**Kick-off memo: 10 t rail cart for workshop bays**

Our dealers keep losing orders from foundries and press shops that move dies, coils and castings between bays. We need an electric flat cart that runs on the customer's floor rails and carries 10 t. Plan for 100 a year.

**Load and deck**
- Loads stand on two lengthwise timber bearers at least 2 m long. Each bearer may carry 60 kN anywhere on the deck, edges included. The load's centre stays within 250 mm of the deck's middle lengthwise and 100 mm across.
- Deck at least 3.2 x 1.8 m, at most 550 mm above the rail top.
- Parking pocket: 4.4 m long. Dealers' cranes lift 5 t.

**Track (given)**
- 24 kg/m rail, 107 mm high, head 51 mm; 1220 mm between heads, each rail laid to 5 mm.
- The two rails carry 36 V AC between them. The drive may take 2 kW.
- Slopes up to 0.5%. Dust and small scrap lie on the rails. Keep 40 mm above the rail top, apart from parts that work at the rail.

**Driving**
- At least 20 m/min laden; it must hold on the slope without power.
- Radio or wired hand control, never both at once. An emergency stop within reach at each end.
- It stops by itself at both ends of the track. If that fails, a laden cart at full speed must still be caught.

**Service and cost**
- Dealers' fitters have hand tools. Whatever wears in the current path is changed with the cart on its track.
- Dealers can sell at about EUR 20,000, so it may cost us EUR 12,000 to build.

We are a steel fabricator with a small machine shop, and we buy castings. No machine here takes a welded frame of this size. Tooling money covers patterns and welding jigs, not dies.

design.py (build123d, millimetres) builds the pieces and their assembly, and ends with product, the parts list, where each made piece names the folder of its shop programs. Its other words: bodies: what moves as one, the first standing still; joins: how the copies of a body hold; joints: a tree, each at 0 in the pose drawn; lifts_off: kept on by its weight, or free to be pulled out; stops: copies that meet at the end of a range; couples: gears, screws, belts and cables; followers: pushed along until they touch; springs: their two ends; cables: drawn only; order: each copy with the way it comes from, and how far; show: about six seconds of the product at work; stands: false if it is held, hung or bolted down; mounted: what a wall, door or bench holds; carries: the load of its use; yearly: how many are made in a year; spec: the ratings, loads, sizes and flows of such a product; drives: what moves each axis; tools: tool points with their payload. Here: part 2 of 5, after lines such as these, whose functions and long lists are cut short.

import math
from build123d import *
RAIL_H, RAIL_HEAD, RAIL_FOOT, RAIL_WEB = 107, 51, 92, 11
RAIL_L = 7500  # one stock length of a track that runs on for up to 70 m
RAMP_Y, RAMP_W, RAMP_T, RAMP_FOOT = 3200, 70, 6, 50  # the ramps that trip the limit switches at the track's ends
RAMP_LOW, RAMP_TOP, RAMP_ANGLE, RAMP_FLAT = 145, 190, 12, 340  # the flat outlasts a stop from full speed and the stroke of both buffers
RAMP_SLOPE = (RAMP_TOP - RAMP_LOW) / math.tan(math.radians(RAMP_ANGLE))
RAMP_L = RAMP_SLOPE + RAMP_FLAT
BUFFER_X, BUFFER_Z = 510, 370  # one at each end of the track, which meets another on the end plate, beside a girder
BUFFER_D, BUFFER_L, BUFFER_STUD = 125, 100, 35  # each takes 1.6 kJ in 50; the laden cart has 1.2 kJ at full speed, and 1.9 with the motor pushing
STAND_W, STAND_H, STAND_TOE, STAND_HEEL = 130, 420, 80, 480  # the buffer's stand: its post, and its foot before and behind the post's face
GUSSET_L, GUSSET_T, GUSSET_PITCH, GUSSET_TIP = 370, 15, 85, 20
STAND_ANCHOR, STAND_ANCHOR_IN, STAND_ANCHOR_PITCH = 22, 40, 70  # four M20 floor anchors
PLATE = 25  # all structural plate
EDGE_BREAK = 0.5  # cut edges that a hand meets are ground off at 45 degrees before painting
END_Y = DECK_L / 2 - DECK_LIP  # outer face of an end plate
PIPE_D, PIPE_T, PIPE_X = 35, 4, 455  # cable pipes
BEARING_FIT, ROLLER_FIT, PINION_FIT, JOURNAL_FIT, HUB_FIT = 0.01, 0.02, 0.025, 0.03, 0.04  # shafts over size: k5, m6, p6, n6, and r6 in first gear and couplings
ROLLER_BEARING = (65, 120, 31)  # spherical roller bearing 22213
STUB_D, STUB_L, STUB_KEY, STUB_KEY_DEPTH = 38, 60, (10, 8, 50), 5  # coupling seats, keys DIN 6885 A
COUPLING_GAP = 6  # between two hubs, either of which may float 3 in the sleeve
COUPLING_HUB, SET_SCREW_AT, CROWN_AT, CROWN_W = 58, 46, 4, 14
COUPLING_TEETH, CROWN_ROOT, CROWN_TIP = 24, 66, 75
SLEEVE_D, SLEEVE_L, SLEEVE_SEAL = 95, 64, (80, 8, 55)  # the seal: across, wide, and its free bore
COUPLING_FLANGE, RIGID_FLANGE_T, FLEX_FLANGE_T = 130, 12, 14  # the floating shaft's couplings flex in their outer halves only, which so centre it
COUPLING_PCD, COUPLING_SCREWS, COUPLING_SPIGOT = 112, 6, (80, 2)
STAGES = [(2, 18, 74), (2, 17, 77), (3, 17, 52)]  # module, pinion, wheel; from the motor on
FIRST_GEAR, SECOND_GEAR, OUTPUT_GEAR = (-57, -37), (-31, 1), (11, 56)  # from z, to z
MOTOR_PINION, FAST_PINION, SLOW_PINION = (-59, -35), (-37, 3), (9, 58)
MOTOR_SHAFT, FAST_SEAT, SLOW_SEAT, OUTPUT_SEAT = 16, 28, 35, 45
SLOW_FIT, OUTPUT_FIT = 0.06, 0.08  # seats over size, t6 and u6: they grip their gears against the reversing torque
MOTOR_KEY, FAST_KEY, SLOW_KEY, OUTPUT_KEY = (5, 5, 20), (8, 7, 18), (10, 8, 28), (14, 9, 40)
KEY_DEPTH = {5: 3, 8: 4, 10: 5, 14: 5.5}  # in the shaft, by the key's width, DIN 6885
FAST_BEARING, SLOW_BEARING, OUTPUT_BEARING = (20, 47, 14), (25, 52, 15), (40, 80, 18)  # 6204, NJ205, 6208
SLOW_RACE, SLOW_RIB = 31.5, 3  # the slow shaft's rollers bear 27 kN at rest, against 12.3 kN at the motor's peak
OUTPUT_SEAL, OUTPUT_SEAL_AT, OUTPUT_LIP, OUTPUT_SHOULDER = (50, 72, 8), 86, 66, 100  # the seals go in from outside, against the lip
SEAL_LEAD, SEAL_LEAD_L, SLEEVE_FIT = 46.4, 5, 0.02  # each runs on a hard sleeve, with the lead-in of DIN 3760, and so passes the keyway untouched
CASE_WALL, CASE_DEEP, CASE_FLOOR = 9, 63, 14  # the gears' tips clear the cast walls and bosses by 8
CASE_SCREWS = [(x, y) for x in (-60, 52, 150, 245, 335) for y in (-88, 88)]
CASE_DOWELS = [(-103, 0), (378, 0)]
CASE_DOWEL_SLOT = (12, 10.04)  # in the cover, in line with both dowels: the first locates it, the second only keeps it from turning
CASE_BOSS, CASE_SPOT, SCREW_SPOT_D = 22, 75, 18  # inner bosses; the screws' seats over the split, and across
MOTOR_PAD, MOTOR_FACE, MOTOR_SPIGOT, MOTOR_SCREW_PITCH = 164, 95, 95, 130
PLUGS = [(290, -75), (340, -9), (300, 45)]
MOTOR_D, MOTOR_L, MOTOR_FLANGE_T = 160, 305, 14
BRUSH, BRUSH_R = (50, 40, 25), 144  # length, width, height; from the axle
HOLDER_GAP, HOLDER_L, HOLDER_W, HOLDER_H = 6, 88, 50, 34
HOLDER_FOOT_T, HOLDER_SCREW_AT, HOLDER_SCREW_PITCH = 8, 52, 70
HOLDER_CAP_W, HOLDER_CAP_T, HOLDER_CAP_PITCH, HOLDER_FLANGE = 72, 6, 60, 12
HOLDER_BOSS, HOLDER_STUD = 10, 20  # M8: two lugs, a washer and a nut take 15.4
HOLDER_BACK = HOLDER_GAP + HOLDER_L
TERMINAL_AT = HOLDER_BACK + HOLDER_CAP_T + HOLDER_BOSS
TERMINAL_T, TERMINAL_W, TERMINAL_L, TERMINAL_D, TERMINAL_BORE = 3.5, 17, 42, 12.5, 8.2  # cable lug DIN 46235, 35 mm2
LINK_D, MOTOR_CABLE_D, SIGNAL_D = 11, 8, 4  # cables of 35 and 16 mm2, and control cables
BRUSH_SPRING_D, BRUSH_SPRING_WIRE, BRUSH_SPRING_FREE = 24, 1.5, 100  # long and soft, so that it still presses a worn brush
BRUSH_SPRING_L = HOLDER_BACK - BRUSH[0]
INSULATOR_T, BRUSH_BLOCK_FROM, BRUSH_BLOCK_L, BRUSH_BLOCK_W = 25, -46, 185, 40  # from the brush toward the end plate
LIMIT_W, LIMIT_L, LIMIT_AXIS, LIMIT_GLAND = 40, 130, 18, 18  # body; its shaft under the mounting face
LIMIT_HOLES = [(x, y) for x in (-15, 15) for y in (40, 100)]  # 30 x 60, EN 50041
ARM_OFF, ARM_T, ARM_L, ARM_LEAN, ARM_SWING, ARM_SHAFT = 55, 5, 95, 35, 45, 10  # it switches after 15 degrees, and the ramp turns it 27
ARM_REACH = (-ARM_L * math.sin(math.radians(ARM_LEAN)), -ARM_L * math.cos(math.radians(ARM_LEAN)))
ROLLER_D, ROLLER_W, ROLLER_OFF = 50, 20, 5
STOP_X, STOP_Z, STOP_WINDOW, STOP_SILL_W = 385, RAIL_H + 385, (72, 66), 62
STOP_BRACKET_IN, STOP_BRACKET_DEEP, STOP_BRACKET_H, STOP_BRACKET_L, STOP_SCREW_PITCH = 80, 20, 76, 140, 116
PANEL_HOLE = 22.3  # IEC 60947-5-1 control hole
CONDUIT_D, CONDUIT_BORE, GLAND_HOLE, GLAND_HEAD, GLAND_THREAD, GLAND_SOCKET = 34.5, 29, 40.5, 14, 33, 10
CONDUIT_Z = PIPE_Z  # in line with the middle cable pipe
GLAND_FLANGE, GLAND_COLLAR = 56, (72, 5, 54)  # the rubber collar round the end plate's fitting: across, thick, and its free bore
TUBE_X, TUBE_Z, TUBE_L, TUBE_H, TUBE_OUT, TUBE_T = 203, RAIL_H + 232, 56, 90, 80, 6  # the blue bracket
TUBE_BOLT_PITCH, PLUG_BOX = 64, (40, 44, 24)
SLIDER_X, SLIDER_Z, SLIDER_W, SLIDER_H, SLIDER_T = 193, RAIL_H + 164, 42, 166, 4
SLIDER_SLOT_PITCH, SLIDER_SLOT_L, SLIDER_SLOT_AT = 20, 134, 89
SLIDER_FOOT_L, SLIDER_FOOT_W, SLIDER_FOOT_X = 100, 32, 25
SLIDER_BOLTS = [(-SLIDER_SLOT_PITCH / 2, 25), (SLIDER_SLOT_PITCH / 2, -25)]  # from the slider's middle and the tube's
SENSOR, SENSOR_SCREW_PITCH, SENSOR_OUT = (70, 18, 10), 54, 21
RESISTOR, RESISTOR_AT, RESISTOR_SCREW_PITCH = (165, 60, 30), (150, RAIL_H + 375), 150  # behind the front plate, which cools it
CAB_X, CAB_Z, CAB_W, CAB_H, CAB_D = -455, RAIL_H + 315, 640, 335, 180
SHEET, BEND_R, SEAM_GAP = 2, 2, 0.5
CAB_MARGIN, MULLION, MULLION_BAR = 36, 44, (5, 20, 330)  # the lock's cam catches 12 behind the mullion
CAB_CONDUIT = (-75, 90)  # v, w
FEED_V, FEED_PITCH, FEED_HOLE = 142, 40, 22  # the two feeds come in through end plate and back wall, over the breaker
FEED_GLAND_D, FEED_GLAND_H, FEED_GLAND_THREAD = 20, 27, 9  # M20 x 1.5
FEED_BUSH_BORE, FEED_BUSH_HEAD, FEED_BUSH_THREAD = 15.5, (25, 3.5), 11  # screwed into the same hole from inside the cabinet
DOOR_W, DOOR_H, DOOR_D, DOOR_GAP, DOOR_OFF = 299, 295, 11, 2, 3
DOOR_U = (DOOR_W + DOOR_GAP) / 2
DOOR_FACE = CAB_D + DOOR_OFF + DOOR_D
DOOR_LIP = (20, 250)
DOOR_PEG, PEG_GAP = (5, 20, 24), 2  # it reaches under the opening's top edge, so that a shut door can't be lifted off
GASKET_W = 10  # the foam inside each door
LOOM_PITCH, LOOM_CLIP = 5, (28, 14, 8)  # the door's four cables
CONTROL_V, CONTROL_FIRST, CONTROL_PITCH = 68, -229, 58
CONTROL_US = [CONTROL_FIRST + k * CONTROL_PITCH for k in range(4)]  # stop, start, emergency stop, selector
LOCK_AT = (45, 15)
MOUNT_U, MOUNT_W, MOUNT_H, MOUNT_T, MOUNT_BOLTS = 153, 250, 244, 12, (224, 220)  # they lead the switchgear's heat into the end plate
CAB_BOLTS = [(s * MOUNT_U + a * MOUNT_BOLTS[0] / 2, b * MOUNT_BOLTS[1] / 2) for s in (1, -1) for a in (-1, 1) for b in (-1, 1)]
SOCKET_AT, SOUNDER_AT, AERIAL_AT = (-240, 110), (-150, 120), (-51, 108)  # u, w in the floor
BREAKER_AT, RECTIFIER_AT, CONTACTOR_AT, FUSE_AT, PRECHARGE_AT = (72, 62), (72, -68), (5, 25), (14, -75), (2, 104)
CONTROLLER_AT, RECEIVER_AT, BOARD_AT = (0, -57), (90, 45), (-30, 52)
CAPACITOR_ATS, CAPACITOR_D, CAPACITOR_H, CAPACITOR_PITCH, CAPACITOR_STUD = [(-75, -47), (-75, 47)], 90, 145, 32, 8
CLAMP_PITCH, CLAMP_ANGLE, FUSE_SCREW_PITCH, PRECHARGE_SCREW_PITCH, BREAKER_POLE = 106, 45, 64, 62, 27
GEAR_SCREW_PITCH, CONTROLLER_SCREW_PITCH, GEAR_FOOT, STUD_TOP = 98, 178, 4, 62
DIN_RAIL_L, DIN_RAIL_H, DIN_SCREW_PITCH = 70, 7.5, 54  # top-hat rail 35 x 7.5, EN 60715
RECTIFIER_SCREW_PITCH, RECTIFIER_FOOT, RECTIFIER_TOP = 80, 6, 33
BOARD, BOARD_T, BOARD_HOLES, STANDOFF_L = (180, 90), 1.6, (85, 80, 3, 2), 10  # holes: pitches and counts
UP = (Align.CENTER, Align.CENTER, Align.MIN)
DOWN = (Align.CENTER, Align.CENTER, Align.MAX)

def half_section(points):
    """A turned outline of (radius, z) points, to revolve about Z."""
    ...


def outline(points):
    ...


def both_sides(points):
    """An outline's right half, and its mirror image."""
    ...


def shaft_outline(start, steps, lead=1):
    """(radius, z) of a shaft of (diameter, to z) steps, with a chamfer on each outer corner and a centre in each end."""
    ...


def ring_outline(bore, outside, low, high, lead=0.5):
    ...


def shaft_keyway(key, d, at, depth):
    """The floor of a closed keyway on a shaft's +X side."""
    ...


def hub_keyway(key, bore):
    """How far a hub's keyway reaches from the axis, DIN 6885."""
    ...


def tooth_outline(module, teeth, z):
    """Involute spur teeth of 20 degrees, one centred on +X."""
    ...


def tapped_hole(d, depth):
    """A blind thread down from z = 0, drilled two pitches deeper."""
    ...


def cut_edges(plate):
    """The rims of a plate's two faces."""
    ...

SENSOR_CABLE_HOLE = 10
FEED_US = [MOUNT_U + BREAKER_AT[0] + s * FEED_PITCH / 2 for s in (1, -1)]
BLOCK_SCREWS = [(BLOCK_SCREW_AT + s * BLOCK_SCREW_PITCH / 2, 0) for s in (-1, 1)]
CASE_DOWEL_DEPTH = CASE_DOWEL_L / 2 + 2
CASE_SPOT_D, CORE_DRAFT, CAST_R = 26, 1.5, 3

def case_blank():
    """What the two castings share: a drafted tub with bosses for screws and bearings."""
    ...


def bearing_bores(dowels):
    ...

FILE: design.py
def make_gear_cover():
    with BuildPart() as cover:
        add(case_blank())
        add(bearing_bores(CASE_DOWELS[:1]), mode=Mode.SUBTRACT)
        with BuildSketch():
            with Locations(CASE_DOWELS[1]):
                SlotOverall(*CASE_DOWEL_SLOT)
        extrude(amount=CASE_DOWEL_DEPTH, mode=Mode.SUBTRACT)
        with Locations(*[(x, y, CASE_SPOT) for x, y in CASE_SCREWS]):
            Cylinder(11 / 2, CASE_SPOT, align=DOWN, mode=Mode.SUBTRACT)
            Cylinder(SCREW_SPOT_D / 2, 5, align=UP, mode=Mode.SUBTRACT)
        with Locations(*[(x, y, CASE_SPOT) for x, y in PLUGS]):
            Cylinder(16 / 2, CASE_FLOOR, align=DOWN, mode=Mode.SUBTRACT)  # M16 x 1.5
            Cylinder(CASE_SPOT_D / 2, 5, align=UP, mode=Mode.SUBTRACT)
    return cover.part


def gear(module, teeth, span, bore, key):
    width = span[1] - span[0]
    with BuildPart() as wheel:
        extrude(tooth_outline(module, teeth, 0), amount=width, dir=(0, 0, 1))
        r = bore / 2
        revolve(half_section([(0, 0), (r + 0.5, 0), (r, 0.5), (r, width - 0.5), (r + 0.5, width), (0, width)]), mode=Mode.SUBTRACT)
        Box(hub_keyway(key, bore), key[0], width, align=(Align.MIN, Align.CENTER, Align.MIN), mode=Mode.SUBTRACT)
    return wheel.part


def make_motor_pinion():
    return gear(STAGES[0][0], STAGES[0][1], MOTOR_PINION, MOTOR_SHAFT, MOTOR_KEY)


def make_first_gear():
    return gear(STAGES[0][0], STAGES[0][2], FIRST_GEAR, FAST_SEAT, FAST_KEY)


def make_second_gear():
    return gear(STAGES[1][0], STAGES[1][2], SECOND_GEAR, SLOW_SEAT, SLOW_KEY)


def make_output_gear():
    return gear(STAGES[2][0], STAGES[2][2], OUTPUT_GEAR, OUTPUT_SEAT, OUTPUT_KEY)


# DIN 471: the groove's diameter and width; the ring's thickness, its back, and its eyes
SLOW_CIRCLIP, PINION_CIRCLIP, BRAKE_CIRCLIP = (33, 1.6, 1.5, 3.9, 2.5), (15.2, 1.1, 1, 2.2, 1.7), (19, 1.3, 1.2, 2.6, 2)
FAST_END, SLOW_END = CASE_DEEP + FAST_BEARING[2], CASE_DEEP + SLOW_BEARING[2]
FAST_SHAFT = shaft_outline(-FAST_END, [(FAST_BEARING[0] + BEARING_FIT, FIRST_GEAR[0] + 0.5), (FAST_SEAT + HUB_FIT, CASE_DEEP),
    (FAST_BEARING[0] + BEARING_FIT, FAST_END)], 0.5)
SLOW_SHAFT = shaft_outline(-SLOW_END, [(SLOW_BEARING[0] + ROLLER_FIT, -CASE_DEEP), (31, SECOND_GEAR[0] - 5), (SLOW_SEAT + SLOW_FIT, SECOND_GEAR[1]),
    (42, SLOW_PINION[1] - 1), (31, CASE_DEEP), (SLOW_BEARING[0] + ROLLER_FIT, SLOW_END)], 0.5)
OUTPUT_SHAFT = shaft_outline(-OUTPUT_SHOULDER - STUB_L, [
    (STUB_D + HUB_FIT, -OUTPUT_SHOULDER), (OUTPUT_BEARING[0] + BEARING_FIT, -CASE_DEEP), (OUTPUT_SEAT, SECOND_GEAR[1] + 3), (54, OUTPUT_GEAR[0]),
    (OUTPUT_SEAT + OUTPUT_FIT, OUTPUT_GEAR[1] - 0.5),
    (OUTPUT_BEARING[0] + BEARING_FIT, OUTPUT_SHOULDER), (STUB_D + HUB_FIT, OUTPUT_SHOULDER + STUB_L)], 0.3)
OUTPUT_STUB_KEY_AT = OUTPUT_SHOULDER + STUB_L / 2
FAST_SPACER = ring_outline(FAST_BEARING[0] + 0.1, 32, 0, CASE_DEEP + FIRST_GEAR[0])
OUTPUT_SPACER = ring_outline(OUTPUT_BEARING[0] + 0.1, 52, 0, CASE_DEEP - OUTPUT_GEAR[1])
SEAL_SLEEVE_BORE, SEAL_SLEEVE_L = OUTPUT_BEARING[0] - SLEEVE_FIT, OUTPUT_SHOULDER - CASE_DEEP - OUTPUT_BEARING[2] - 0.5
SEAL_SLEEVE = [*ring_outline(SEAL_SLEEVE_BORE, OUTPUT_SEAL[0], 0, SEAL_SLEEVE_L)[:4], (OUTPUT_SEAL[0] / 2, SEAL_SLEEVE_L - SEAL_LEAD_L),
    (SEAL_LEAD / 2, SEAL_SLEEVE_L), (SEAL_SLEEVE_BORE / 2 + 0.5, SEAL_SLEEVE_L), (SEAL_SLEEVE_BORE / 2, SEAL_SLEEVE_L - 0.5)]


def pinion_shaft(section, stage, span, key, seat, wheel):
    with BuildPart() as shaft:
        revolve(half_section(section))
        extrude(tooth_outline(stage[0], stage[1], span[0]), amount=span[1] - span[0], dir=(0, 0, 1))
        extrude(shaft_keyway(key, seat, sum(wheel) / 2, KEY_DEPTH[key[0]]), amount=KEY_DEPTH[key[0]] + 0.1, mode=Mode.SUBTRACT)
    return shaft.part


def circlip_groove(size, hub, way):
    """Its section, beside a hub whose face is at z = hub."""
    r, far = size[0] / 2, hub + way * size[1]
    return half_section([(r, hub), (r + 2, hub), (r + 2, far), (r, far)])


def make_fast_shaft():
    return pinion_shaft(FAST_SHAFT, STAGES[1], FAST_PINION, FAST_KEY, FAST_SEAT, FIRST_GEAR)


def make_slow_shaft():
    with BuildPart() as shaft:
        add(pinion_shaft(SLOW_SHAFT, STAGES[2], SLOW_PINION, SLOW_KEY, SLOW_SEAT, SECOND_GEAR))
        revolve(circlip_groove(SLOW_CIRCLIP, SECOND_GEAR[0], -1), mode=Mode.SUBTRACT)
    return shaft.part


def make_output_shaft():
    with BuildPart() as shaft:
        revolve(half_section(OUTPUT_SHAFT))
        extrude(shaft_keyway(OUTPUT_KEY, OUTPUT_SEAT, sum(OUTPUT_GEAR) / 2, KEY_DEPTH[OUTPUT_KEY[0]]), amount=OUTPUT_KEY[1], mode=Mode.SUBTRACT)
        for end in (1, -1):
            extrude(shaft_keyway(STUB_KEY, STUB_D, end * OUTPUT_STUB_KEY_AT, STUB_KEY_DEPTH), amount=STUB_KEY[1], mode=Mode.SUBTRACT)
    return shaft.part


def make_fast_spacer():
    with BuildPart() as spacer:
        revolve(half_section(FAST_SPACER))
    return spacer.part


def make_output_spacer():
    with BuildPart() as spacer:
        revolve(half_section(OUTPUT_SPACER))
    return spacer.part


def make_seal_sleeve():
    """It is pressed on behind the bearing, with sealant."""
    with BuildPart() as sleeve:
        revolve(half_section(SEAL_SLEEVE))
    return sleeve.part


# Current collectors

HOLDER_SCREWS = [(s * HOLDER_SCREW_PITCH / 2, 0) for s in (-1, 1)]
BLOCK_THREAD = 16


def make_brush_insulator():
    """Its lower face, which carries the holder, is z = 0 and looks up."""
    with BuildPart() as block:
        with Locations((BRUSH_BLOCK_FROM, 0)):
            Box(BRUSH_BLOCK_L, BRUSH_BLOCK_W, INSULATOR_T, align=(Align.MIN, Align.CENTER, Align.MAX))
        with Locations(*BLOCK_SCREWS):
            Hole(9 / 2)
        thread = tapped_hole(6, BLOCK_THREAD)
        with Locations(*HOLDER_SCREWS):
            add(thread, mode=Mode.SUBTRACT)
    return block.part


def make_brush_spring():
    with BuildPart() as spring:
        Cylinder(BRUSH_SPRING_D / 2, BRUSH_SPRING_L, align=UP)
        Hole(BRUSH_SPRING_D / 2 - BRUSH_SPRING_WIRE)
    return spring.part


# Sheet metal: the face that stays flat lies on z = 0, and flanges rise toward +z

WING_RELIEF = 1  # between a bend and the part of its flange that closes the corner


def u_section(plane, width, depth):
    with BuildSketch(plane) as section:
        RectangleRounded(width, 4 * depth, BEND_R + SHEET, align=(Align.CENTER, Align.MIN))
        with Locations((0, SHEET)):
            RectangleRounded(width - 2 * SHEET, 4 * depth, BEND_R, align=(Align.CENTER, Align.MIN), mode=Mode.SUBTRACT)
        Rectangle(width, depth, align=(Align.CENTER, Align.MIN), mode=Mode.INTERSECT)
    return section.sketch


def pan(width, height, depth):
    """Four flanges; the top and bottom ones lap over the ends of the others."""
    bend = BEND_R + SHEET
    with BuildPart() as tray:
        extrude(u_section(Plane.XZ, width, depth), amount=height / 2 - bend, both=True)
        extrude(u_section(Plane.YZ, height, depth), amount=width / 2 - bend, both=True)
        with Locations((0, 0, depth)):
            with GridLocations(0, height - SHEET, 1, 2):
                Box(width, SHEET, depth - bend - WING_RELIEF, align=DOWN)
            with GridLocations(width - SHEET, 0, 2, 1):
                Box(SHEET, height - 2 * (SHEET + SEAM_GAP), depth - bend - WING_RELIEF, align=DOWN)
    return tray.part


FLOOR_HOLES = [(SOCKET_AT, 16.2), (SOUNDER_AT, PANEL_HOLE), (AERIAL_AT, 12.2)]


def make_cabinet():
    """The corner seams and their reliefs are welded shut and dressed"""
    with BuildPart() as cabinet:
        add(pan(CAB_W, CAB_H, CAB_D - SHEET))
        laps = cabinet.edges().filter_by(Axis.Z).filter_by(lambda edge: edge.length > CAB_D / 2).group_by(Axis.Y)
        chamfer(laps[0] + laps[-1], EDGE_BREAK)  # the four outer corners
        with Locations(*CAB_BOLTS):
            Hole(9 / 2, SHEET)
        with Locations(*[(u, FEED_V) for u in FEED_US]):
            Hole(FEED_HOLE / 2, SHEET)
        with Locations(Location((CAB_W / 2, *CAB_CONDUIT), (0, 90, 0))):
            Hole(GLAND_HOLE / 2, SHEET)
        with BuildSketch(Plane.XZ.offset(CAB_H / 2)):
            for at, d in FLOOR_HOLES:
                with Locations(at):
                    Circle(d / 2)
        extrude(amount=-SHEET, mode=Mode.SUBTRACT)
    return cabinet.part


OPENING = ((CAB_W - MULLION) / 2 - CAB_MARGIN, CAB_H - 2 * CAB_MARGIN)


def make_cabinet_front():
    with BuildPart() as front:
        with BuildSketch():
            RectangleRounded(CAB_W, CAB_H, 1)
            with GridLocations(2 * MOUNT_U, 0, 2, 1):
                RectangleRounded(*OPENING, 3, mode=Mode.SUBTRACT)
        extrude(amount=SHEET)
        seam = front.faces().sort_by(Axis.Z)[0].outer_wire().edges()
        chamfer(cut_edges(front) - seam, EDGE_BREAK)
    return front.part


def make_mullion_bar():
    with BuildPart() as bar:
        Box(*MULLION_BAR)
    return bar.part


def control_holes():
    """On the left door, whose y points down."""
    with BuildSketch() as holes:
        with Locations(*[(u + DOOR_U, -CONTROL_V) for u in CONTROL_US]):
            Circle(PANEL_HOLE / 2)
            Rectangle(3.2, 24.1 - PANEL_HOLE / 2, align=(Align.CENTER, Align.MAX))  # notch against turning
    return holes.sketch


def lock_hole():
    with BuildSketch() as hole:
        with Locations((LOCK_AT[0] - DOOR_U, -LOCK_AT[1])):
            Circle(19.2 / 2)
            Rectangle(20, 16.2, mode=Mode.INTERSECT)
    return hole.sketch


def make_left_door():
    with BuildPart() as door:
        add(pan(DOOR_W, DOOR_H, DOOR_D))
        extrude(control_holes(), amount=SHEET, mode=Mode.SUBTRACT)
    return door.part


def make_right_door():
    with BuildPart() as door:
        add(pan(DOOR_W, DOOR_H, DOOR_D))
        extrude(lock_hole(), amount=SHEET, mode=Mode.SUBTRACT)
    return door.part


def make_door_peg():
    with BuildPart() as peg:
        Box(*DOOR_PEG, align=UP)
    return peg.part


def make_door_lip():
    with BuildPart() as lip:
        with BuildSketch():
            RectangleRounded(*DOOR_LIP, 2)
        extrude(amount=SHEET)
    return lip.part


def pair(at, pitch, across=False):
    return [(at[0] + s * pitch / 2, at[1]) if across else (at[0], at[1] + s * pitch / 2) for s in (-1, 1)]


RAIL_SCREWS, RECTIFIER_SCREWS = pair(BREAKER_AT, DIN_SCREW_PITCH, True), pair(RECTIFIER_AT, RECTIFIER_SCREW_PITCH)
CLAMP_SCREWS = [(at.position.X, at.position.Y) for at in PolarLocations(CLAMP_PITCH / 2, 2, CLAMP_ANGLE).local_locations]
POWER_SCREWS = [*pair(CONTACTOR_AT, GEAR_SCREW_PITCH), *pair(FUSE_AT, FUSE_SCREW_PITCH), *pair(PRECHARGE_AT, PRECHARGE_SCREW_PITCH, True),
    *[(u + x, v + y) for u, v in CAPACITOR_ATS for x, y in CLAMP_SCREWS]]
CONTROL_SCREWS = pair(CONTROLLER_AT, CONTROLLER_SCREW_PITCH, True) + pair(RECEIVER_AT, GEAR_SCREW_PITCH)
BOARD_POSTS = [(BOARD_AT[0] + at.position.X, BOARD_AT[1] + at.position.Y) for at in GridLocations(*BOARD_HOLES).local_locations]


MOUNT_THREAD = 8


def mounting_plate(threads):
    with BuildPart() as plate:
        with BuildSketch():
            RectangleRounded(MOUNT_W, MOUNT_H, 5)
            with GridLocations(*MOUNT_BOLTS, 2, 2):
                Circle(9 / 2, mode=Mode.SUBTRACT)
        extrude(amount=MOUNT_T)
        for d, places in threads.items():
            thread = tapped_hole(d, MOUNT_THREAD)
            with Locations(*[(x, y, MOUNT_T) for x, y in places]):
                add(thread, mode=Mode.SUBTRACT)
    return plate.part


def make_power_plate():
    with BuildPart() as plate:
        add(mounting_plate({4: RAIL_SCREWS + POWER_SCREWS}))
        with Locations(*RECTIFIER_SCREWS):
            Hole(6 / 2)  # M6
    return plate.part


def make_control_plate():
    return mounting_plate({4: CONTROL_SCREWS, 3: BOARD_POSTS})


def make_interlock_board():
    with BuildPart() as board:
        with BuildSketch():
            Rectangle(*BOARD)
            with GridLocations(*BOARD_HOLES):
                Circle(3.2 / 2, mode=Mode.SUBTRACT)
        extrude(amount=BOARD_T)
    return board.part


def make_stop_bracket():
    """A hat section; the button stands on its crown, between the flanges."""
    crown, wall = STOP_BRACKET_IN / 2, STOP_BRACKET_IN / 2 + SHEET
    with BuildPart() as bracket:
        with BuildSketch(Plane.XZ) as section:
            with BuildLine():
                Polyline(*both_sides([(crown, SHEET), (crown, STOP_BRACKET_DEEP + SHEET), (STOP_BRACKET_L / 2, STOP_BRACKET_DEEP + SHEET),
                    (STOP_BRACKET_L / 2, STOP_BRACKET_DEEP), (wall, STOP_BRACKET_DEEP), (wall, 0)]), close=True)
            make_face()
            for corners, r in (([(crown, SHEET), (wall, STOP_BRACKET_DEEP)], BEND_R),
                ([(wall, 0), (crown, STOP_BRACKET_DEEP + SHEET)], BEND_R + SHEET)):
                fillet([v for v in section.vertices() if (round(abs(v.X), 3), round(v.Y, 3)) in corners], r)
        extrude(amount=STOP_BRACKET_H / 2, both=True)
        Hole(PANEL_HOLE / 2)
        with GridLocations(STOP_SCREW_PITCH, 0, 2, 1):
            Hole(6.6 / 2)
    return bracket.part


def make_stop_sill():
    """It lines the window's lower edge, and reaches from the bracket's crown, y = 0, to the end plate's face."""
    with BuildPart() as sill:
        Box(STOP_SILL_W, STOP_BRACKET_DEEP + PLATE, SHEET, align=(Align.CENTER, Align.MAX, Align.MIN))
    return sill.part


def make_stop_plate():
    with BuildPart() as plate:
        with BuildSketch():
            RectangleRounded(STOP_BRACKET_L, STOP_BRACKET_H, 3)
        extrude(amount=SHEET)
        Hole(PANEL_HOLE / 2)
        with GridLocations(STOP_SCREW_PITCH, 0, 2, 1):
            Hole(6.6 / 2)
    return plate.part


RAMP_TOP_SIDE = [(-RAMP_FOOT, RAMP_T), (0, RAMP_T), (0, RAMP_LOW), (RAMP_SLOPE, RAMP_TOP), (RAMP_L, RAMP_TOP), (RAMP_L, RAMP_T),
    (RAMP_L + RAMP_FOOT, RAMP_T)]
RAMP_ANCHOR, RAMP_ANCHOR_IN = 11, 18  # for an M10 floor anchor, from the end of each foot


def make_trip_ramp():
    """A bent strip that stands on the floor; the roller comes along +x."""
    lean = math.radians(RAMP_ANGLE)
    underside = [(-RAMP_FOOT, 0), (RAMP_T, 0), (RAMP_T, RAMP_LOW + RAMP_T * (math.tan(lean) - 1 / math.cos(lean))),
        (RAMP_SLOPE + RAMP_T * math.tan(lean / 2), RAMP_TOP - RAMP_T), (RAMP_L - RAMP_T, RAMP_TOP - RAMP_T), (RAMP_L - RAMP_T, 0), (RAMP_L + RAMP_FOOT, 0)]
    inside, outside = [RAMP_TOP_SIDE[1], RAMP_TOP_SIDE[5], *underside[2:5]], [underside[1], underside[5], *RAMP_TOP_SIDE[2:5]]
    with BuildPart() as ramp:
        with BuildSketch(Plane.XZ) as section:
            add(outline([*underside, *RAMP_TOP_SIDE[::-1]]))
            for corners, r in ((inside, RAMP_T), (outside, 2 * RAMP_T)):
                fillet([section.vertices().sort_by_distance(corner)[0] for corner in corners], r)
        extrude(amount=RAMP_W / 2, both=True)
        chamfer(ramp.faces().filter_by(Plane.XZ).edges(), EDGE_BREAK)
        with Locations((RAMP_ANCHOR_IN - RAMP_FOOT, 0), (RAMP_L + RAMP_FOOT - RAMP_ANCHOR_IN, 0)):
            Hole(RAMP_ANCHOR / 2)
    return ramp.part


STAND_ANCHORS = [at for x in (STAND_ANCHOR_IN - STAND_TOE, STAND_HEEL - STAND_ANCHOR_IN) for at in pair((x, 0), STAND_ANCHOR_PITCH)]
BUFFER_HOLE = (0, BUFFER_Z - PLATE)


def make_buffer_foot():
    """The post's face stands on x = 0, and the cart comes along +x."""
    with BuildPart() as foot:
        with BuildSketch():
            with Locations((-STAND_TOE, 0)):
                RectangleRounded(STAND_TOE + STAND_HEEL, STAND_W, 10, align=(Align.MIN, Align.CENTER))
        extrude(amount=PLATE)
        chamfer(cut_edges(foot), EDGE_BREAK)
        with Locations(*STAND_ANCHORS):
            Hole(STAND_ANCHOR / 2)
    return foot.part


def make_buffer_post():
    with BuildPart() as post:
        Box(STAND_W, STAND_H, PLATE, align=(Align.CENTER, Align.MIN, Align.CENTER))
        chamfer(cut_edges(post).filter_by_position(Axis.Y, EDGE_BREAK, STAND_H), EDGE_BREAK)  # all but the seam on the foot
        with Locations(BUFFER_HOLE):
            Hole(12 / 2)  # M12
    return post.part


def make_buffer_gusset():
    top = STAND_H - GUSSET_TIP
    with BuildPart() as gusset:
        extrude(outline([(0, 0), (GUSSET_L, 0), (GUSSET_L, GUSSET_TIP), (GUSSET_TIP, top), (0, top)]), amount=GUSSET_T / 2, both=True)
        free = cut_edges(gusset).filter_by_position(Axis.X, EDGE_BREAK, GUSSET_L).filter_by_position(Axis.Y, EDGE_BREAK, top)
        chamfer(free, EDGE_BREAK)  # all but the seams on post and foot
    return gusset.part


PLUG_BOX_AT = TUBE_T + (PLUG_BOX[2] - TUBE_OUT) / 2
TUBE_THREADS = [(SLIDER_X + u - TUBE_X, v) for u, v in SLIDER_BOLTS]


def make_sensor_bracket():
    """Box tube along x; y is up, and z runs out from the end plate."""
    with BuildPart() as tube:
        with BuildSketch(Plane.YZ):
            RectangleRounded(TUBE_H, TUBE_OUT, TUBE_T + 1)
            RectangleRounded(TUBE_H - 2 * TUBE_T, TUBE_OUT - 2 * TUBE_T, 1, mode=Mode.SUBTRACT)
        extrude(amount=TUBE_L / 2, both=True)
        with Locations(*[(x, y, TUBE_OUT / 2) for x, y in TUBE_THREADS]):
            Hole(6 / 2, TUBE_T)  # M6
        with Locations((0, 0, -TUBE_OUT / 2)):
            Hole(12 / 2, TUBE_T)  # M12 x 1.5 for the plug box
            with GridLocations(0, TUBE_BOLT_PITCH, 1, 2):
                Hole(6 / 2, TUBE_T)  # M6
        with Locations(Location((0, -TUBE_H / 2, PLUG_BOX_AT), (90, 0, 0))):
            Hole(SENSOR_CABLE_HOLE / 2, TUBE_T)
    return tube.part


def make_sensor_slider():
    """The slotted upright lies on z = 0; the foot's underside is y = 0."""
    bend = 2 * SLIDER_T
    with BuildPart() as slider:
        with BuildSketch(Plane.YZ) as section:
            with BuildLine():
                Polyline((0, 0), (SLIDER_H, 0), (SLIDER_H, SLIDER_T), (SLIDER_T, SLIDER_T), (SLIDER_T, SLIDER_FOOT_W), (0, SLIDER_FOOT_W), close=True)
            make_face()
            for at, r in ((0, bend), (SLIDER_T, SLIDER_T)):
                fillet(section.vertices().sort_by_distance((at, at))[0], r)
        extrude(amount=SLIDER_W / 2, both=True)
        with Locations((SLIDER_FOOT_X, 0, SLIDER_FOOT_W)):
            Box(SLIDER_FOOT_L, SLIDER_T, SLIDER_FOOT_W - bend - 2 * WING_RELIEF, align=(Align.CENTER, Align.MIN, Align.MAX))
        with BuildSketch():
            with Locations((0, SLIDER_SLOT_AT)):
                with GridLocations(SLIDER_SLOT_PITCH, 0, 2, 1):
                    SlotOverall(SLIDER_SLOT_L, 6.6, rotation=90)
        extrude(amount=SLIDER_T, mode=Mode.SUBTRACT)
        with Locations(*[Location((x, 0, SENSOR_OUT), (90, 0, 0)) for x, _ in pair((SLIDER_FOOT_X, 0), SENSOR_SCREW_PITCH, True)]):
            Hole(4 / 2, SLIDER_T)  # M4
    return slider.part


# Bought parts

HEXAGONS = {6: (10, 4), 8: (13, 5.3), 10: (16, 6.4), 12: (18, 7.5), 16: (24, 10)}  # ISO 4017: across flats, head
CAP_HEADS = {3: (5.5, 2.5), 4: (7, 3), 5: (8.5, 4), 6: (10, 5), 8: (13, 6), 10: (16, 8)}  # ISO 4762: head, key
WASHERS = {6: (6.4, 12, 1.6), 8: (8.4, 16, 1.6), 12: (13, 24, 2.5), 16: (17, 30, 3)}  # ISO 7089: bore, outside, thickness
LARGE_WASHER, BLADE_WASHER, WEDGE_WASHER = (8.4, 24, 2), (10.5, 30, 2.5), (10.7, 16.6, 2.5)


def hexagon(flats, height):
    with BuildPart() as head:
        with BuildSketch():
            RegularPolygon(flats / 2, 6, major_radius=False)
        extrude(amount=height)
        revolve(half_section([(0, 0), (0.6 * flats, 0), (0.6 * flats, height - 0.058 * flats), (flats / 2, height), (0, height)]),
            mode=Mode.INTERSECT)
    return head.part


def hex_bolt(d, length):
    with BuildPart() as bolt:
        add(hexagon(*HEXAGONS[d]))
        Cylinder(d / 2, length, align=DOWN)
        chamfer(bolt.edges().sort_by(Axis.Z)[0], 0.6)
    return bolt.part


def cap_screw(d, length):
    head, key = CAP_HEADS[d]
    with BuildPart() as screw:
        Cylinder(head / 2, d, align=UP)
        Cylinder(d / 2, length, align=DOWN)
        chamfer(screw.edges().filter_by(GeomType.CIRCLE).sort_by(Axis.Z)[::3], 0.1 * min(d, 6))
        with BuildSketch(Plane.XY.offset(d)):
            RegularPolygon(key / 2, 6, major_radius=False)
        extrude(amount=-0.55 * d, mode=Mode.SUBTRACT)
    return screw.part


def nut(flats, height, d):
    with BuildPart() as body:
        add(hexagon(flats, height))
        Hole(d / 2)
    return body.part


def make_set_screw():
    """ISO 4026 M6 x 10."""
    with BuildPart() as screw:
        Cylinder(6 / 2, 10, align=DOWN)
        chamfer(screw.edges().sort_by(Axis.Z)[0], 0.6)
        with BuildSketch():
            RegularPolygon(3 / 2, 6, major_radius=False)
        extrude(amount=-3.9, mode=Mode.SUBTRACT)
    return screw.part


def washer(bore, outside, thickness):
    with BuildPart() as ring:
        Cylinder(outside / 2, thickness, align=UP)
        Hole(bore / 2)
    return ring.part


def dowel(d, length):
    with BuildPart() as pin:
        Cylinder(d / 2, length, align=UP)
        chamfer(pin.edges().filter_by(GeomType.CIRCLE), 1)
    return pin.part


def parallel_key(size):
    with BuildPart() as key:
        with BuildSketch():
            SlotOverall(size[2], size[0])
        extrude(amount=size[1])
    return key.part

def circlip(groove, _, thickness, back, eye):
    r = groove / 2
    with BuildPart() as ring:
        with BuildSketch():
            with Locations((0, 0.2 * back)):
                Circle(r + 0.8 * back)
            with Locations((0, -r - 0.8 * eye)):
                RectangleRounded(6 * eye, 2.4 * eye, 0.4 * eye)  # lugs
                with GridLocations(4 * eye, 0, 2, 1):
                    Circle(eye / 2, mode=Mode.SUBTRACT)
            Circle(r, mode=Mode.SUBTRACT)
            Rectangle(2 * eye, 2 * r, align=(Align.CENTER, Align.MAX), mode=Mode.SUBTRACT)
        extrude(amount=thickness)
    return ring.part


def raceways(size, play=0):
    """The section of the rolling elements: two rows in the spherical roller bearing, else one."""
    rows = 2 if size == ROLLER_BEARING else 1
    with BuildSketch(Plane.XZ) as section:
        with Locations(((size[0] + size[1]) / 4, size[2] / 2)):
            with GridLocations(0, size[2] / rows, 1, rows):
                Circle(0.13 * (size[1] - size[0]) + play)
    return section.sketch


def inner_ring(size):
    with BuildPart() as ring:
        revolve(half_section(ring_outline(size[0], size[0] + 0.32 * (size[1] - size[0]), 0, size[2], 0.3)))
        revolve(raceways(size, 0.02), mode=Mode.SUBTRACT)
    return ring.part


def outer_ring(size):
    """The outer ring; its rolling elements and cage are one ring with it"""
    with BuildPart() as ring:
        revolve(half_section(ring_outline(size[1] - 0.3 * (size[1] - size[0]), size[1], 0, size[2])))
        revolve(raceways(size))
    return ring.part


def make_slow_bearing_inner_ring():
    """NJ: its one rib lies at z = 0, against the shaft's shoulder."""
    bore, race, width = SLOW_BEARING[0] / 2, SLOW_RACE / 2, SLOW_BEARING[2]
    with BuildPart() as ring:
        revolve(half_section(ring_outline(2 * bore, 2 * race, 0, width, 0.3)))
        revolve(half_section(ring_outline(2 * bore, 2 * race + SLOW_RIB, 0, SLOW_RIB, 0.3)))
    return ring.part


def make_slow_bearing_outer_ring():
    """Its rollers and cage are one ring with it"""
    outside, width = SLOW_BEARING[1:]
    with BuildPart() as ring:
        revolve(half_section(ring_outline(outside - 8, outside, 0, width)))
        revolve(half_section(ring_outline(SLOW_RACE + 0.04, outside - 4, SLOW_RIB + 0.02, width - SLOW_RIB, 0.3)))
    return ring.part


def shaft_seal(size):
    """DIN 3760 AS: the air side on z = 0, the sprung lip toward +z, a dust lip before it."""
    r, h, w = size[0] / 2, (size[1] - size[0]) / 2, size[2]
    shell = [(0.93, 0), (1, 0.1), (1, 0.9), (0.93, 1), (0.76, 1), (0.72, 0.28)]
    lips = [(0.3, 0.28), (0.36, 0.88), (0.23, 0.95), (0, 0.72), (0.2, 0.28), (0, 0.1), (0, 0.04), (0.22, 0)]
    with BuildPart() as seal:
        revolve(half_section([*[(r + a * h, b * w) for a, b in shell], *[(r + a * w, b * w) for a, b in lips]]))
    return seal.part


def coupling_teeth(play=0):
    """Their crowning and the curve of their flanks are left out"""
    with BuildSketch() as teeth:
        Circle(CROWN_ROOT / 2 + play)
        with PolarLocations((CROWN_ROOT + CROWN_TIP) / 4, COUPLING_TEETH):
            Trapezoid(6.8 + 2 * play, (CROWN_TIP - CROWN_ROOT) / 2 + 2 * play + 1, 70, rotation=-90)
    return teeth.sketch


def plain_hub():
    """Its face, flush with the shaft's end, is z = 0."""
    r = STUB_D / 2
    with BuildPart() as hub:
        revolve(half_section([(r, 0), (COUPLING_HUB / 2, 0), (COUPLING_HUB / 2, STUB_L), (r + 0.5, STUB_L), (r, STUB_L - 0.5)]))
        Box(hub_keyway(STUB_KEY, STUB_D), STUB_KEY[0], STUB_L, align=(Align.MIN, Align.CENTER, Align.MIN), mode=Mode.SUBTRACT)
        with Locations(Location((0, 0, SET_SCREW_AT), (-90, 0, 0))):
            Cylinder(6 / 2, COUPLING_HUB / 2 + 1, align=UP, mode=Mode.SUBTRACT)  # M6
    return hub.part


def make_coupling_hub():
    with BuildPart() as hub:
        extrude(Pos(0, 0, CROWN_AT) * coupling_teeth(), amount=CROWN_W)
        Hole(COUPLING_HUB / 2 - 1)
        add(plain_hub())
    return hub.part


FLANGE_FACE = -COUPLING_GAP / 2  # from the face of either hub
FLANGE_SCREWS = [(at.position.X, at.position.Y) for at in PolarLocations(COUPLING_PCD / 2, COUPLING_SCREWS).local_locations]


def make_rigid_hub():
    """Its spigot centres it in the flanged sleeve, and is hollow where the crowned hub floats."""
    rim, spigot, hollow, root = COUPLING_FLANGE / 2, COUPLING_SPIGOT[0] / 2 - 0.01, CROWN_ROOT / 2, COUPLING_HUB / 2 - 1
    tip, back = FLANGE_FACE - COUPLING_SPIGOT[1], FLANGE_FACE + RIGID_FLANGE_T
    with BuildPart() as hub:
        revolve(half_section([(root, 0), (hollow, 0), (hollow, tip), (spigot - 0.5, tip), (spigot, tip + 0.5), (spigot, FLANGE_FACE),
            (rim, FLANGE_FACE), (rim, back - 1), (rim - 1, back), (root, back)]))
        add(plain_hub())
        with Locations(*FLANGE_SCREWS):
            Hole(9 / 2)
    return hub.part


def make_flex_sleeve():
    """Half a sleeve with a flange, round a crowned hub whose face is z = 0."""
    rim, r, seal, recess = COUPLING_FLANGE / 2, SLEEVE_D / 2, SLEEVE_SEAL[0] / 2, COUPLING_SPIGOT[0] / 2
    floor, back, end = (FLANGE_FACE + z for z in (COUPLING_SPIGOT[1] + 0.5, FLEX_FLANGE_T, SLEEVE_L / 2))
    with BuildPart() as sleeve:
        revolve(half_section([(0, floor), (recess, floor), (recess, FLANGE_FACE), (rim, FLANGE_FACE), (rim, back - 1), (rim - 1, back), (r, back),
            (r, end - 1), (r - 1, end), (seal, end), (seal, end - SLEEVE_SEAL[1]), (0, end - SLEEVE_SEAL[1])]))
        extrude(coupling_teeth(0.1), amount=SLEEVE_L / 2, both=True, mode=Mode.SUBTRACT)
        with Locations(*FLANGE_SCREWS):
            Hole(8 / 2)  # M8
    return sleeve.part


def make_coupling_sleeve():
    """It has no bolts: it slides over both hubs, and a seal with a snap ring holds each of its ends."""
    with BuildPart() as sleeve:
        Cylinder(SLEEVE_D / 2, SLEEVE_L)
        chamfer(sleeve.edges().filter_by(GeomType.CIRCLE), 1)
        extrude(coupling_teeth(0.1), amount=SLEEVE_L / 2, both=True, mode=Mode.SUBTRACT)
        with Locations((0, 0, SLEEVE_L / 2), (0, 0, -SLEEVE_L / 2)):
            Cylinder(SLEEVE_SEAL[0] / 2, 2 * SLEEVE_SEAL[1], mode=Mode.SUBTRACT)
    return sleeve.part


def make_coupling_seal():
    """Seal and snap ring are one ring here"""
    with BuildPart() as seal:
        revolve(half_section(ring_outline(SLEEVE_SEAL[2], SLEEVE_SEAL[0], 0, SLEEVE_SEAL[1])))
    return seal.part


MOTOR_BOX_AT, MOTOR_BOX = 70, (80, 70, 36)  # terminal box: behind the flange; along, across, high
BRAKE_KEY, BRAKE_KEY_DEPTH = (6, 6, 18), 3.5
PINION_SEAT = [MOTOR_FACE + z for z in MOTOR_PINION]  # pinion and brake hub each lie between a shoulder and a circlip
BRAKE_SEAT = [-MOTOR_L - z for z in (9, 29)]
BRAKE_THREADS = [(56 * math.cos(math.radians(a)), 56 * math.sin(math.radians(a))) for a in (30, 150, 270)]


def make_motor_stator():
    """The flange's face is z = 0, the body lies below it and the terminal box on +x, clear of the hanger's bolts."""
    r = MOTOR_D / 2
    with BuildPart() as stator:
        with BuildSketch():
            RectangleRounded(MOTOR_PAD - 2, MOTOR_PAD - 2, 16)
            with GridLocations(MOTOR_SCREW_PITCH, MOTOR_SCREW_PITCH, 2, 2):
                Circle(11 / 2, mode=Mode.SUBTRACT)
        extrude(amount=-MOTOR_FLANGE_T)
        spigot = MOTOR_SPIGOT / 2 - 0.02
        revolve(half_section([(0, 8), (spigot - 1, 8), (spigot, 7), (spigot, -MOTOR_FLANGE_T), (r, -MOTOR_FLANGE_T), (r, 80 - MOTOR_L),
            (r - 3, 80 - MOTOR_L), (r - 3, 8 - MOTOR_L), (r - 11, -MOTOR_L), (0, -MOTOR_L)]))
        with Locations((r - 8, 0, -MOTOR_BOX_AT)):
            Box(MOTOR_BOX[2] + 8, MOTOR_BOX[1], MOTOR_BOX[0], align=(Align.MIN, Align.CENTER, Align.CENTER))
        room = [(0, 8), (12.55, 8), (12.55, -24), (48, -24), (48, 85 - MOTOR_L), (64, 85 - MOTOR_L), (64, 26 - MOTOR_L), (12.55, 26 - MOTOR_L),
            (12.55, -MOTOR_L), (0, -MOTOR_L)]
        revolve(half_section(room), mode=Mode.SUBTRACT)
        with Locations(*[(x, y, -MOTOR_L) for x, y in BRAKE_THREADS]):
            Cylinder(6 / 2, 16, align=UP, mode=Mode.SUBTRACT)
    return stator.part


def make_motor_rotor():
    """Shaft, armature and commutator."""
    steps = [(20 + BEARING_FIT, BRAKE_SEAT[0]), (25, 26.2 - MOTOR_L), (32, 34 - MOTOR_L), (62, 80 - MOTOR_L), (95, -36), (32, -24.2),
        (25, PINION_SEAT[0]), (MOTOR_SHAFT + PINION_FIT, PINION_SEAT[1] + 4)]
    with BuildPart() as rotor:
        revolve(half_section(shaft_outline(BRAKE_SEAT[1] - 5, steps, 0.5)))
        extrude(shaft_keyway(MOTOR_KEY, MOTOR_SHAFT, sum(PINION_SEAT) / 2, KEY_DEPTH[5]), amount=MOTOR_KEY[1], mode=Mode.SUBTRACT)
        extrude(shaft_keyway(BRAKE_KEY, 20, sum(BRAKE_SEAT) / 2, BRAKE_KEY_DEPTH), amount=BRAKE_KEY[1], mode=Mode.SUBTRACT)
        revolve(circlip_groove(PINION_CIRCLIP, PINION_SEAT[1], 1), mode=Mode.SUBTRACT)
        revolve(circlip_groove(BRAKE_CIRCLIP, BRAKE_SEAT[1], -1), mode=Mode.SUBTRACT)
    return rotor.part


def make_carbon_brush():
    with BuildPart() as brush:
        Box(*BRUSH, align=(Align.MIN, Align.CENTER, Align.CENTER))
    return brush.part


HOLDER_CAP_SCREWS = pair((HOLDER_BACK, 0), HOLDER_CAP_PITCH)


def holder_back():
    with BuildSketch(Plane.YZ.offset(HOLDER_BACK)) as back:
        RectangleRounded(HOLDER_CAP_W, HOLDER_H, 4)
    return back.sketch


def make_brush_holder():
    """The brush's face is x = 0, and the foot lies on top. Brush and spring come out at the back."""
    with BuildPart() as holder:
        extrude(holder_back(), amount=-HOLDER_FLANGE)
        with Locations((HOLDER_GAP, 0)):
            Box(HOLDER_L, HOLDER_W, HOLDER_H, align=(Align.MIN, Align.CENTER, Align.CENTER))
            Box(HOLDER_L, BRUSH[1] + 0.2, BRUSH[2] + 0.2, align=(Align.MIN, Align.CENTER, Align.CENTER), mode=Mode.SUBTRACT)
        with BuildSketch(Plane.XY.offset(HOLDER_H / 2)):
            with Locations((HOLDER_SCREW_AT, 0)):
                RectangleRounded(BRUSH_BLOCK_W, HOLDER_SCREW_PITCH + 18, 6)
                with GridLocations(0, HOLDER_SCREW_PITCH, 1, 2):
                    Circle(6.6 / 2, mode=Mode.SUBTRACT)
        extrude(amount=HOLDER_FOOT_T)
        with Locations(*[Location(at, (0, 90, 0)) for at in HOLDER_CAP_SCREWS]):
            Hole(4 / 2)  # M4
    return holder.part


def make_holder_cap():
    """It seats the spring, and leads the current from the brush's copper lead to the terminal stud."""
    with BuildPart() as lid:
        extrude(holder_back(), amount=HOLDER_CAP_T)
        with Locations(Location((TERMINAL_AT, 0, 0), (0, 90, 0))):
            Cylinder(10, HOLDER_BOSS, align=DOWN)
            Cylinder(8 / 2, HOLDER_STUD, align=UP)
        with Locations(*[Location(at, (0, 90, 0)) for at in HOLDER_CAP_SCREWS]):
            Hole(4.5 / 2)
    return lid.part


def make_cable_lug():
    """The palm lies on z = 0, and the cable leaves along +x."""
    barrel = Plane((TERMINAL_L, 0, TERMINAL_D / 2), z_dir=(-1, 0, 0))
    with BuildPart() as lug:
        with BuildSketch():
            with Locations((-10, 0)):
                RectangleRounded(32, TERMINAL_W, 3, align=(Align.MIN, Align.CENTER))
        extrude(amount=TERMINAL_T)
        Hole(8.4 / 2)
        with Locations(barrel):
            Cylinder(TERMINAL_D / 2 - 0.05, 26, align=UP)
            Cylinder(TERMINAL_BORE / 2, 20, align=UP, mode=Mode.SUBTRACT)
    return lug.part


def make_limit_switch():
    """Its shaft lies along x, its body along +y, and its mounting face on top."""
    with BuildPart() as switch:
        with Locations((0, -LIMIT_W / 2, LIMIT_AXIS)):
            Box(LIMIT_W, LIMIT_L, LIMIT_W, align=(Align.CENTER, Align.MIN, Align.MAX))
        fillet(switch.edges().filter_by(Axis.Z), 3)
        with Locations(*LIMIT_HOLES):
            Hole(5.3 / 2)
        with Locations(Location((0, LIMIT_L - LIMIT_W / 2, 0), (-90, 0, 0))):
            Cylinder(11, LIMIT_GLAND, align=UP)
        with Locations(Location((LIMIT_W / 2, 0, 0), (0, 90, 0))):
            Cylinder(10, 12, align=UP)
            Cylinder(ARM_SHAFT / 2 + 0.03, LIMIT_W, mode=Mode.SUBTRACT)
    return switch.part


def make_roller_arm():
    """The switch's shaft along z, with the lever that is clamped on it and the roller's bolt."""
    with BuildPart() as arm:
        with BuildSketch():
            SlotCenterPoint(tuple(v / 2 for v in ARM_REACH), ARM_REACH, 16)
        extrude(amount=ARM_T / 2, both=True)
        with Locations(Location((0, 0, ARM_T / 2), -ARM_LEAN)):
            Cylinder(11, 14, align=DOWN)
            Cylinder(ARM_SHAFT / 2, ARM_OFF, align=DOWN)
            Box(12, 19, 14, align=(Align.CENTER, Align.MIN, Align.MAX))  # the clamp's ears
            with Locations(Location((-6, 13, -7), (0, -90, 0))):
                add(hexagon(8, 3.5))  # its bolt
        with Locations((*ARM_REACH, 0)):
            Cylinder(8, ROLLER_OFF - 0.1, align=UP)
            Cylinder(ARM_SHAFT / 2, ROLLER_OFF + ROLLER_W + 0.1, align=UP)
            Cylinder(4, 22, align=DOWN)
            with Locations((0, 0, ROLLER_OFF + ROLLER_W + 0.1)):
                Cylinder(7, 2, align=UP)
            with Locations(Location((0, 0, -ARM_T / 2), (180, 0, 0))):
                add(hexagon(13, 13))  # nut and lock nut
    return arm.part


def make_limit_roller():
    with BuildPart() as roller:
        revolve(half_section(ring_outline(ARM_SHAFT + 0.1, ROLLER_D, 0, ROLLER_W, 1)))
    return roller.part


def cable_bush(hole, wall):
    """Its flange lies on z = 0, and four barbed legs snap behind the wall."""
    r, bore, back = hole / 2 - 0.05, hole / 2 - 1 - hole / 24, -wall - 0.3
    with BuildPart() as bush:
        revolve(half_section([(bore, 2), (r + 3, 2), (r + 3, 0), (r, 0), (r, back), (r + 0.55, back), (r - 0.6, back - 3), (bore, back - 3)]))
        with Locations((0, 0, min(0, back + 14))):
            for size in ((2 * hole, 2), (2, 2 * hole)):
                Box(*size, 20, align=DOWN, mode=Mode.SUBTRACT)
    return bush.part


def make_pipe_bush():
    """It stretches over the pipe's end, which is z = 0."""
    r, mouth = PIPE_D / 2 - 0.3, PIPE_D / 2 - PIPE_T - 0.5
    with BuildPart() as bush:
        revolve(half_section([(mouth, 0), (r, 0), (r, -10), (r + 2, -10), (r + 2, 2), (r + 1, 3), (mouth + 2, 3), (mouth, 1)]))
    return bush.part


def make_rail():
    head, foot, web = RAIL_HEAD / 2, RAIL_FOOT / 2, RAIL_WEB / 2
    with BuildPart() as rail:
        with BuildSketch(Plane.XZ) as section:
            with BuildLine():
                Polyline(*both_sides([(foot, 0), (foot, 8), (web, 18), (web, RAIL_H - 28), (head, RAIL_H - 22), (head, RAIL_H)]), close=True)
            make_face()
            fillet([v for v in section.vertices() if abs(v.X) < web + 1 or v.Y > RAIL_H - 1], 8)
        extrude(amount=RAIL_L / 2, both=True)
    return rail.part


def make_buffer():
    """Rubber on a steel back, which lies on z = 0."""
    with BuildPart() as buffer:
        Cylinder(BUFFER_D / 2, BUFFER_L, align=UP)
        fillet(buffer.edges().sort_by(Axis.Z)[-1], 20)
        Cylinder(12 / 2, BUFFER_STUD, align=DOWN)  # M12
    return buffer.part


def make_conduit_fitting():
    """The panel's outer face is z = 0; M40 x 1.5."""
    bore, socket = CONDUIT_BORE / 2, CONDUIT_D / 2
    with BuildPart() as gland:
        revolve(half_section([(bore, -GLAND_THREAD), (20, -GLAND_THREAD), (20, 0), (GLAND_FLANGE / 2, 0), (GLAND_FLANGE / 2, 5), (22, GLAND_HEAD), (socket, GLAND_HEAD),
            (socket, GLAND_HEAD - GLAND_SOCKET), (bore, GLAND_HEAD - GLAND_SOCKET)]))
    return gland.part


def make_feed_gland():
    """Body, seal and dome nut are one piece, drawn tight on the cable; the plate's face is z = 0"""
    with BuildPart() as gland:
        Cylinder(12, FEED_GLAND_H, align=UP)
        fillet(gland.edges().sort_by(Axis.Z)[-1], 4)
        add(hexagon(25, 6.5))
        add(Pos(0, 0, 7.5) * hexagon(25, 10))
        Cylinder(FEED_GLAND_D / 2, FEED_GLAND_THREAD, align=DOWN)
        Hole(LINK_D / 2)
    return gland.part


def make_feed_bush():
    """It keeps a feed off the edges of back wall and end plate; the wall's face is z = 0"""
    with BuildPart() as bush:
        add(hexagon(*FEED_BUSH_HEAD))
        Cylinder(FEED_GLAND_D / 2, FEED_BUSH_THREAD, align=DOWN)
        Hole(FEED_BUSH_BORE / 2)
        fillet(bush.edges().filter_by(GeomType.CIRCLE).sort_by(SortBy.RADIUS)[:2], 1)
    return bush.part


def make_conduit_collar():
    """It stretches over the fitting's flange."""
    with BuildPart() as collar:
        Cylinder(GLAND_COLLAR[0] / 2, GLAND_COLLAR[1], align=UP)
        fillet(collar.edges().sort_by(Axis.Z)[-1], 3)
        Hole(GLAND_COLLAR[2] / 2)
    return collar.part


CONDUIT_FROM = Vector(CAB_X + CAB_W / 2 + GLAND_HEAD, -END_Y - CAB_CONDUIT[1], CAB_Z + CAB_CONDUIT[0])
CONDUIT_TO = Vector(0, -END_Y - GLAND_HEAD, CONDUIT_Z)


def conduit_curve():
    """From the mouth of the cabinet's fitting, which is its origin, to the mouth of the end plate's."""
    end = CONDUIT_TO - CONDUIT_FROM
    return Edge.make_bezier((0, 0, 0), (100, 0, 0), end - Vector(0, 72, 0), end)


def make_conduit():
    curve = conduit_curve()
    with BuildPart() as hose:
        with BuildSketch(Plane.YZ.offset(-GLAND_SOCKET)):
            Circle(CONDUIT_D / 2)
            Circle(CONDUIT_BORE / 2, mode=Mode.SUBTRACT)
        sweep(path=Wire([Edge.make_line((-GLAND_SOCKET, 0, 0), curve @ 0), curve, Edge.make_line(curve @ 1, curve @ 1 + Vector(0, GLAND_SOCKET, 0))]))
    return hose.part


def switchgear(foot, pitch, body, terminals, across=False, top=STUD_TOP):
    """A unit on a foot with two screw holes, with (x, y, diameter) terminals on its front."""
    with BuildPart() as unit:
        with BuildSketch():
            RectangleRounded(*foot, 3)
            with Locations(*pair((0, 0), pitch, across)):
                Circle(4.5 / 2, mode=Mode.SUBTRACT)
        extrude(amount=GEAR_FOOT)
        with BuildSketch():
            RectangleRounded(*body[:2], 3)
        extrude(amount=body[2])
        for x, y, d in terminals:
            with Locations((x, y)):
                Cylinder(d / 2, top, align=UP)
    return unit.part


BREAKER_CLAMPS = [(s * BREAKER_POLE / 2, y, 27) for y in (-34, 34) for s in (-1, 1)]  # load below, line above
RECTIFIER_STUDS = [(x, y, 14) for y in (-20, 20) for x in (-14, 14)]  # plus and minus below, AC above
CONTACTOR_STUDS = [(-16, -22, 14), (16, -22, 14), (0, 32, 8)]  # out, in, coil plug
CONTROLLER_STUDS = [*[(x, -25, 14) for x in (-15, 12, 39, 66, -42, -69)], (-55, 25, 14)]  # M1, M2, B-, B+, brake resistor, logic plug
FUSE_STUDS = [(0, -16, 10), (0, 16, 10)]  # in, out
PRECHARGE_STUDS = [(-16, 0, 5), (16, 0, 5)]  # to the link, from the board
CAPACITOR_STUDS = [(s * CAPACITOR_PITCH / 2, 0, 14) for s in (-1, 1)]  # minus, plus
RECEIVER_STUDS = [(-10, -28, 10), (12, -28, 6)]  # its plug, and the aerial's


def make_din_rail():
    with BuildPart() as rail:
        with BuildSketch(Plane.YZ):
            add(outline(both_sides([(13.5, 0), (13.5, DIN_RAIL_H - 1), (17.5, DIN_RAIL_H - 1), (17.5, DIN_RAIL_H), (12.5, DIN_RAIL_H), (12.5, 1)])))
        extrude(amount=DIN_RAIL_L / 2, both=True)
        with Locations(*pair((0, 0), DIN_SCREW_PITCH, True)):
            Hole(4.5 / 2)
    return rail.part


def make_breaker():
    """Three modules of 18, DIN 43880; its latch hooks behind the rail's flanges."""
    with BuildPart() as unit:
        with Locations((0, 0, DIN_RAIL_H - 5)):
            Box(2 * BREAKER_POLE, 80, 50, align=UP)
            Box(2 * BREAKER_POLE, 45, 68, align=UP)
            Box(2 * BREAKER_POLE - 10, 8, 78, align=UP)  # toggle
        with Locations((0, 0, DIN_RAIL_H)):
            Box(2 * BREAKER_POLE, 35, 1, align=DOWN, mode=Mode.SUBTRACT)
            Box(2 * BREAKER_POLE, 34, 5, align=DOWN, mode=Mode.SUBTRACT)
        with Locations(*[(x, math.copysign(40, y), z) for x, y, z in BREAKER_CLAMPS]):
            Box(14, 12, 14, mode=Mode.SUBTRACT)
    return unit.part


def make_rectifier():
    with BuildPart() as unit:
        with BuildSketch():
            RectangleRounded(54, 94, 4)
            with Locations(*pair((0, 0), RECTIFIER_SCREW_PITCH)):
                Circle(6.5 / 2, mode=Mode.SUBTRACT)
        extrude(amount=RECTIFIER_FOOT)
        Box(54, 66, RECTIFIER_TOP - 9, align=UP)
        for x, y, d in RECTIFIER_STUDS:
            with Locations((x, y)):
                Cylinder(d / 2, RECTIFIER_TOP, align=UP)
    return unit.part


def make_link_capacitor():
    """A can with screw terminals, in its ring clamp."""
    with BuildPart() as can:
        with BuildSketch():
            SlotCenterToCenter(CLAMP_PITCH, 12, rotation=CLAMP_ANGLE)
            with Locations(*CLAMP_SCREWS):
                Circle(4.5 / 2, mode=Mode.SUBTRACT)
        extrude(amount=GEAR_FOOT)
        Cylinder(CAPACITOR_D / 2 + 1, 18, align=UP)
        Cylinder(CAPACITOR_D / 2, CAPACITOR_H, align=UP)
        for x, y, d in CAPACITOR_STUDS:
            with Locations((x, y, CAPACITOR_H)):
                Cylinder(d / 2, CAPACITOR_STUD, align=UP)
    return can.part


def make_brake_resistor():
    with BuildPart() as unit:
        with BuildSketch():
            RectangleRounded(*RESISTOR[:2], 3)
            with GridLocations(RESISTOR_SCREW_PITCH, 0, 2, 1):
                Circle(5.5 / 2, mode=Mode.SUBTRACT)
        extrude(amount=2)
        Box(RESISTOR_SCREW_PITCH - 20, *RESISTOR[1:], align=UP)
    return unit.part


def make_supply_fuse():
    return switchgear((20, FUSE_SCREW_PITCH + 12), FUSE_SCREW_PITCH, (20, 50, 24), FUSE_STUDS, top=RECTIFIER_TOP)


def make_precharge_resistor():
    return switchgear((PRECHARGE_SCREW_PITCH + 12, 20), PRECHARGE_SCREW_PITCH, (50, 16, 26), PRECHARGE_STUDS, True, RECTIFIER_TOP)


def make_contactor():
    with BuildPart() as unit:
        add(switchgear((60, 110), GEAR_SCREW_PITCH, (60, 82, 40), CONTACTOR_STUDS))
        with Locations((0, -12)):
            Box(56, 54, 52, align=UP)  # arc chamber
    return unit.part


def make_motor_controller():
    with BuildPart() as unit:
        add(switchgear((190, 90), CONTROLLER_SCREW_PITCH, (162, 86, 50), CONTROLLER_STUDS, True))
    return unit.part


def make_radio_receiver():
    with BuildPart() as unit:
        add(switchgear((46, 110), GEAR_SCREW_PITCH, (46, 84, 45), RECEIVER_STUDS))
    return unit.part


AERIAL_STUD = 16


def make_aerial():
    """The panel's outer face is z = 0; M12 x 1."""
    with BuildPart() as puck:
        Cylinder(46 / 2, 16, align=UP)
        fillet(puck.edges().sort_by(Axis.Z)[-1], 8)
        Cylinder(12 / 2, AERIAL_STUD, align=DOWN)
    return puck.part


def make_door_gasket():
    """As the shut door presses it, from 18 to 12"""
    with BuildPart() as foam:
        with BuildSketch():
            Rectangle(OPENING[0] + 2 * GASKET_W, OPENING[1] + 2 * GASKET_W)
            Rectangle(*OPENING, mode=Mode.SUBTRACT)
        extrude(amount=DOOR_FACE - SHEET - CAB_D)
    return foam.part


def make_loom_clip():
    """It sticks on z = 0, and the cables run along y."""
    with BuildPart() as clip:
        Box(*LOOM_CLIP, align=UP)
        with Locations((0, 0, LOOM_CLIP[2] / 2)):
            Box(4 * LOOM_PITCH, LOOM_CLIP[1], 4.2, mode=Mode.SUBTRACT)
    return clip.part


SOUNDER_DEEP = 34


def make_sounder():
    with BuildPart() as sounder:
        Cylinder(15, 12, align=UP)
        Cylinder(22 / 2, SOUNDER_DEEP, align=DOWN)
        with Locations((0, 0, 12)):
            Hole(3, 4)  # sound outlet
    return sounder.part


def make_position_switch():
    with BuildPart() as switch:
        with BuildSketch():
            RectangleRounded(*SENSOR[:2], 3)
            with GridLocations(SENSOR_SCREW_PITCH, 0, 2, 1):
                Circle(4.5 / 2, mode=Mode.SUBTRACT)
        extrude(amount=SENSOR[2])
    return switch.part
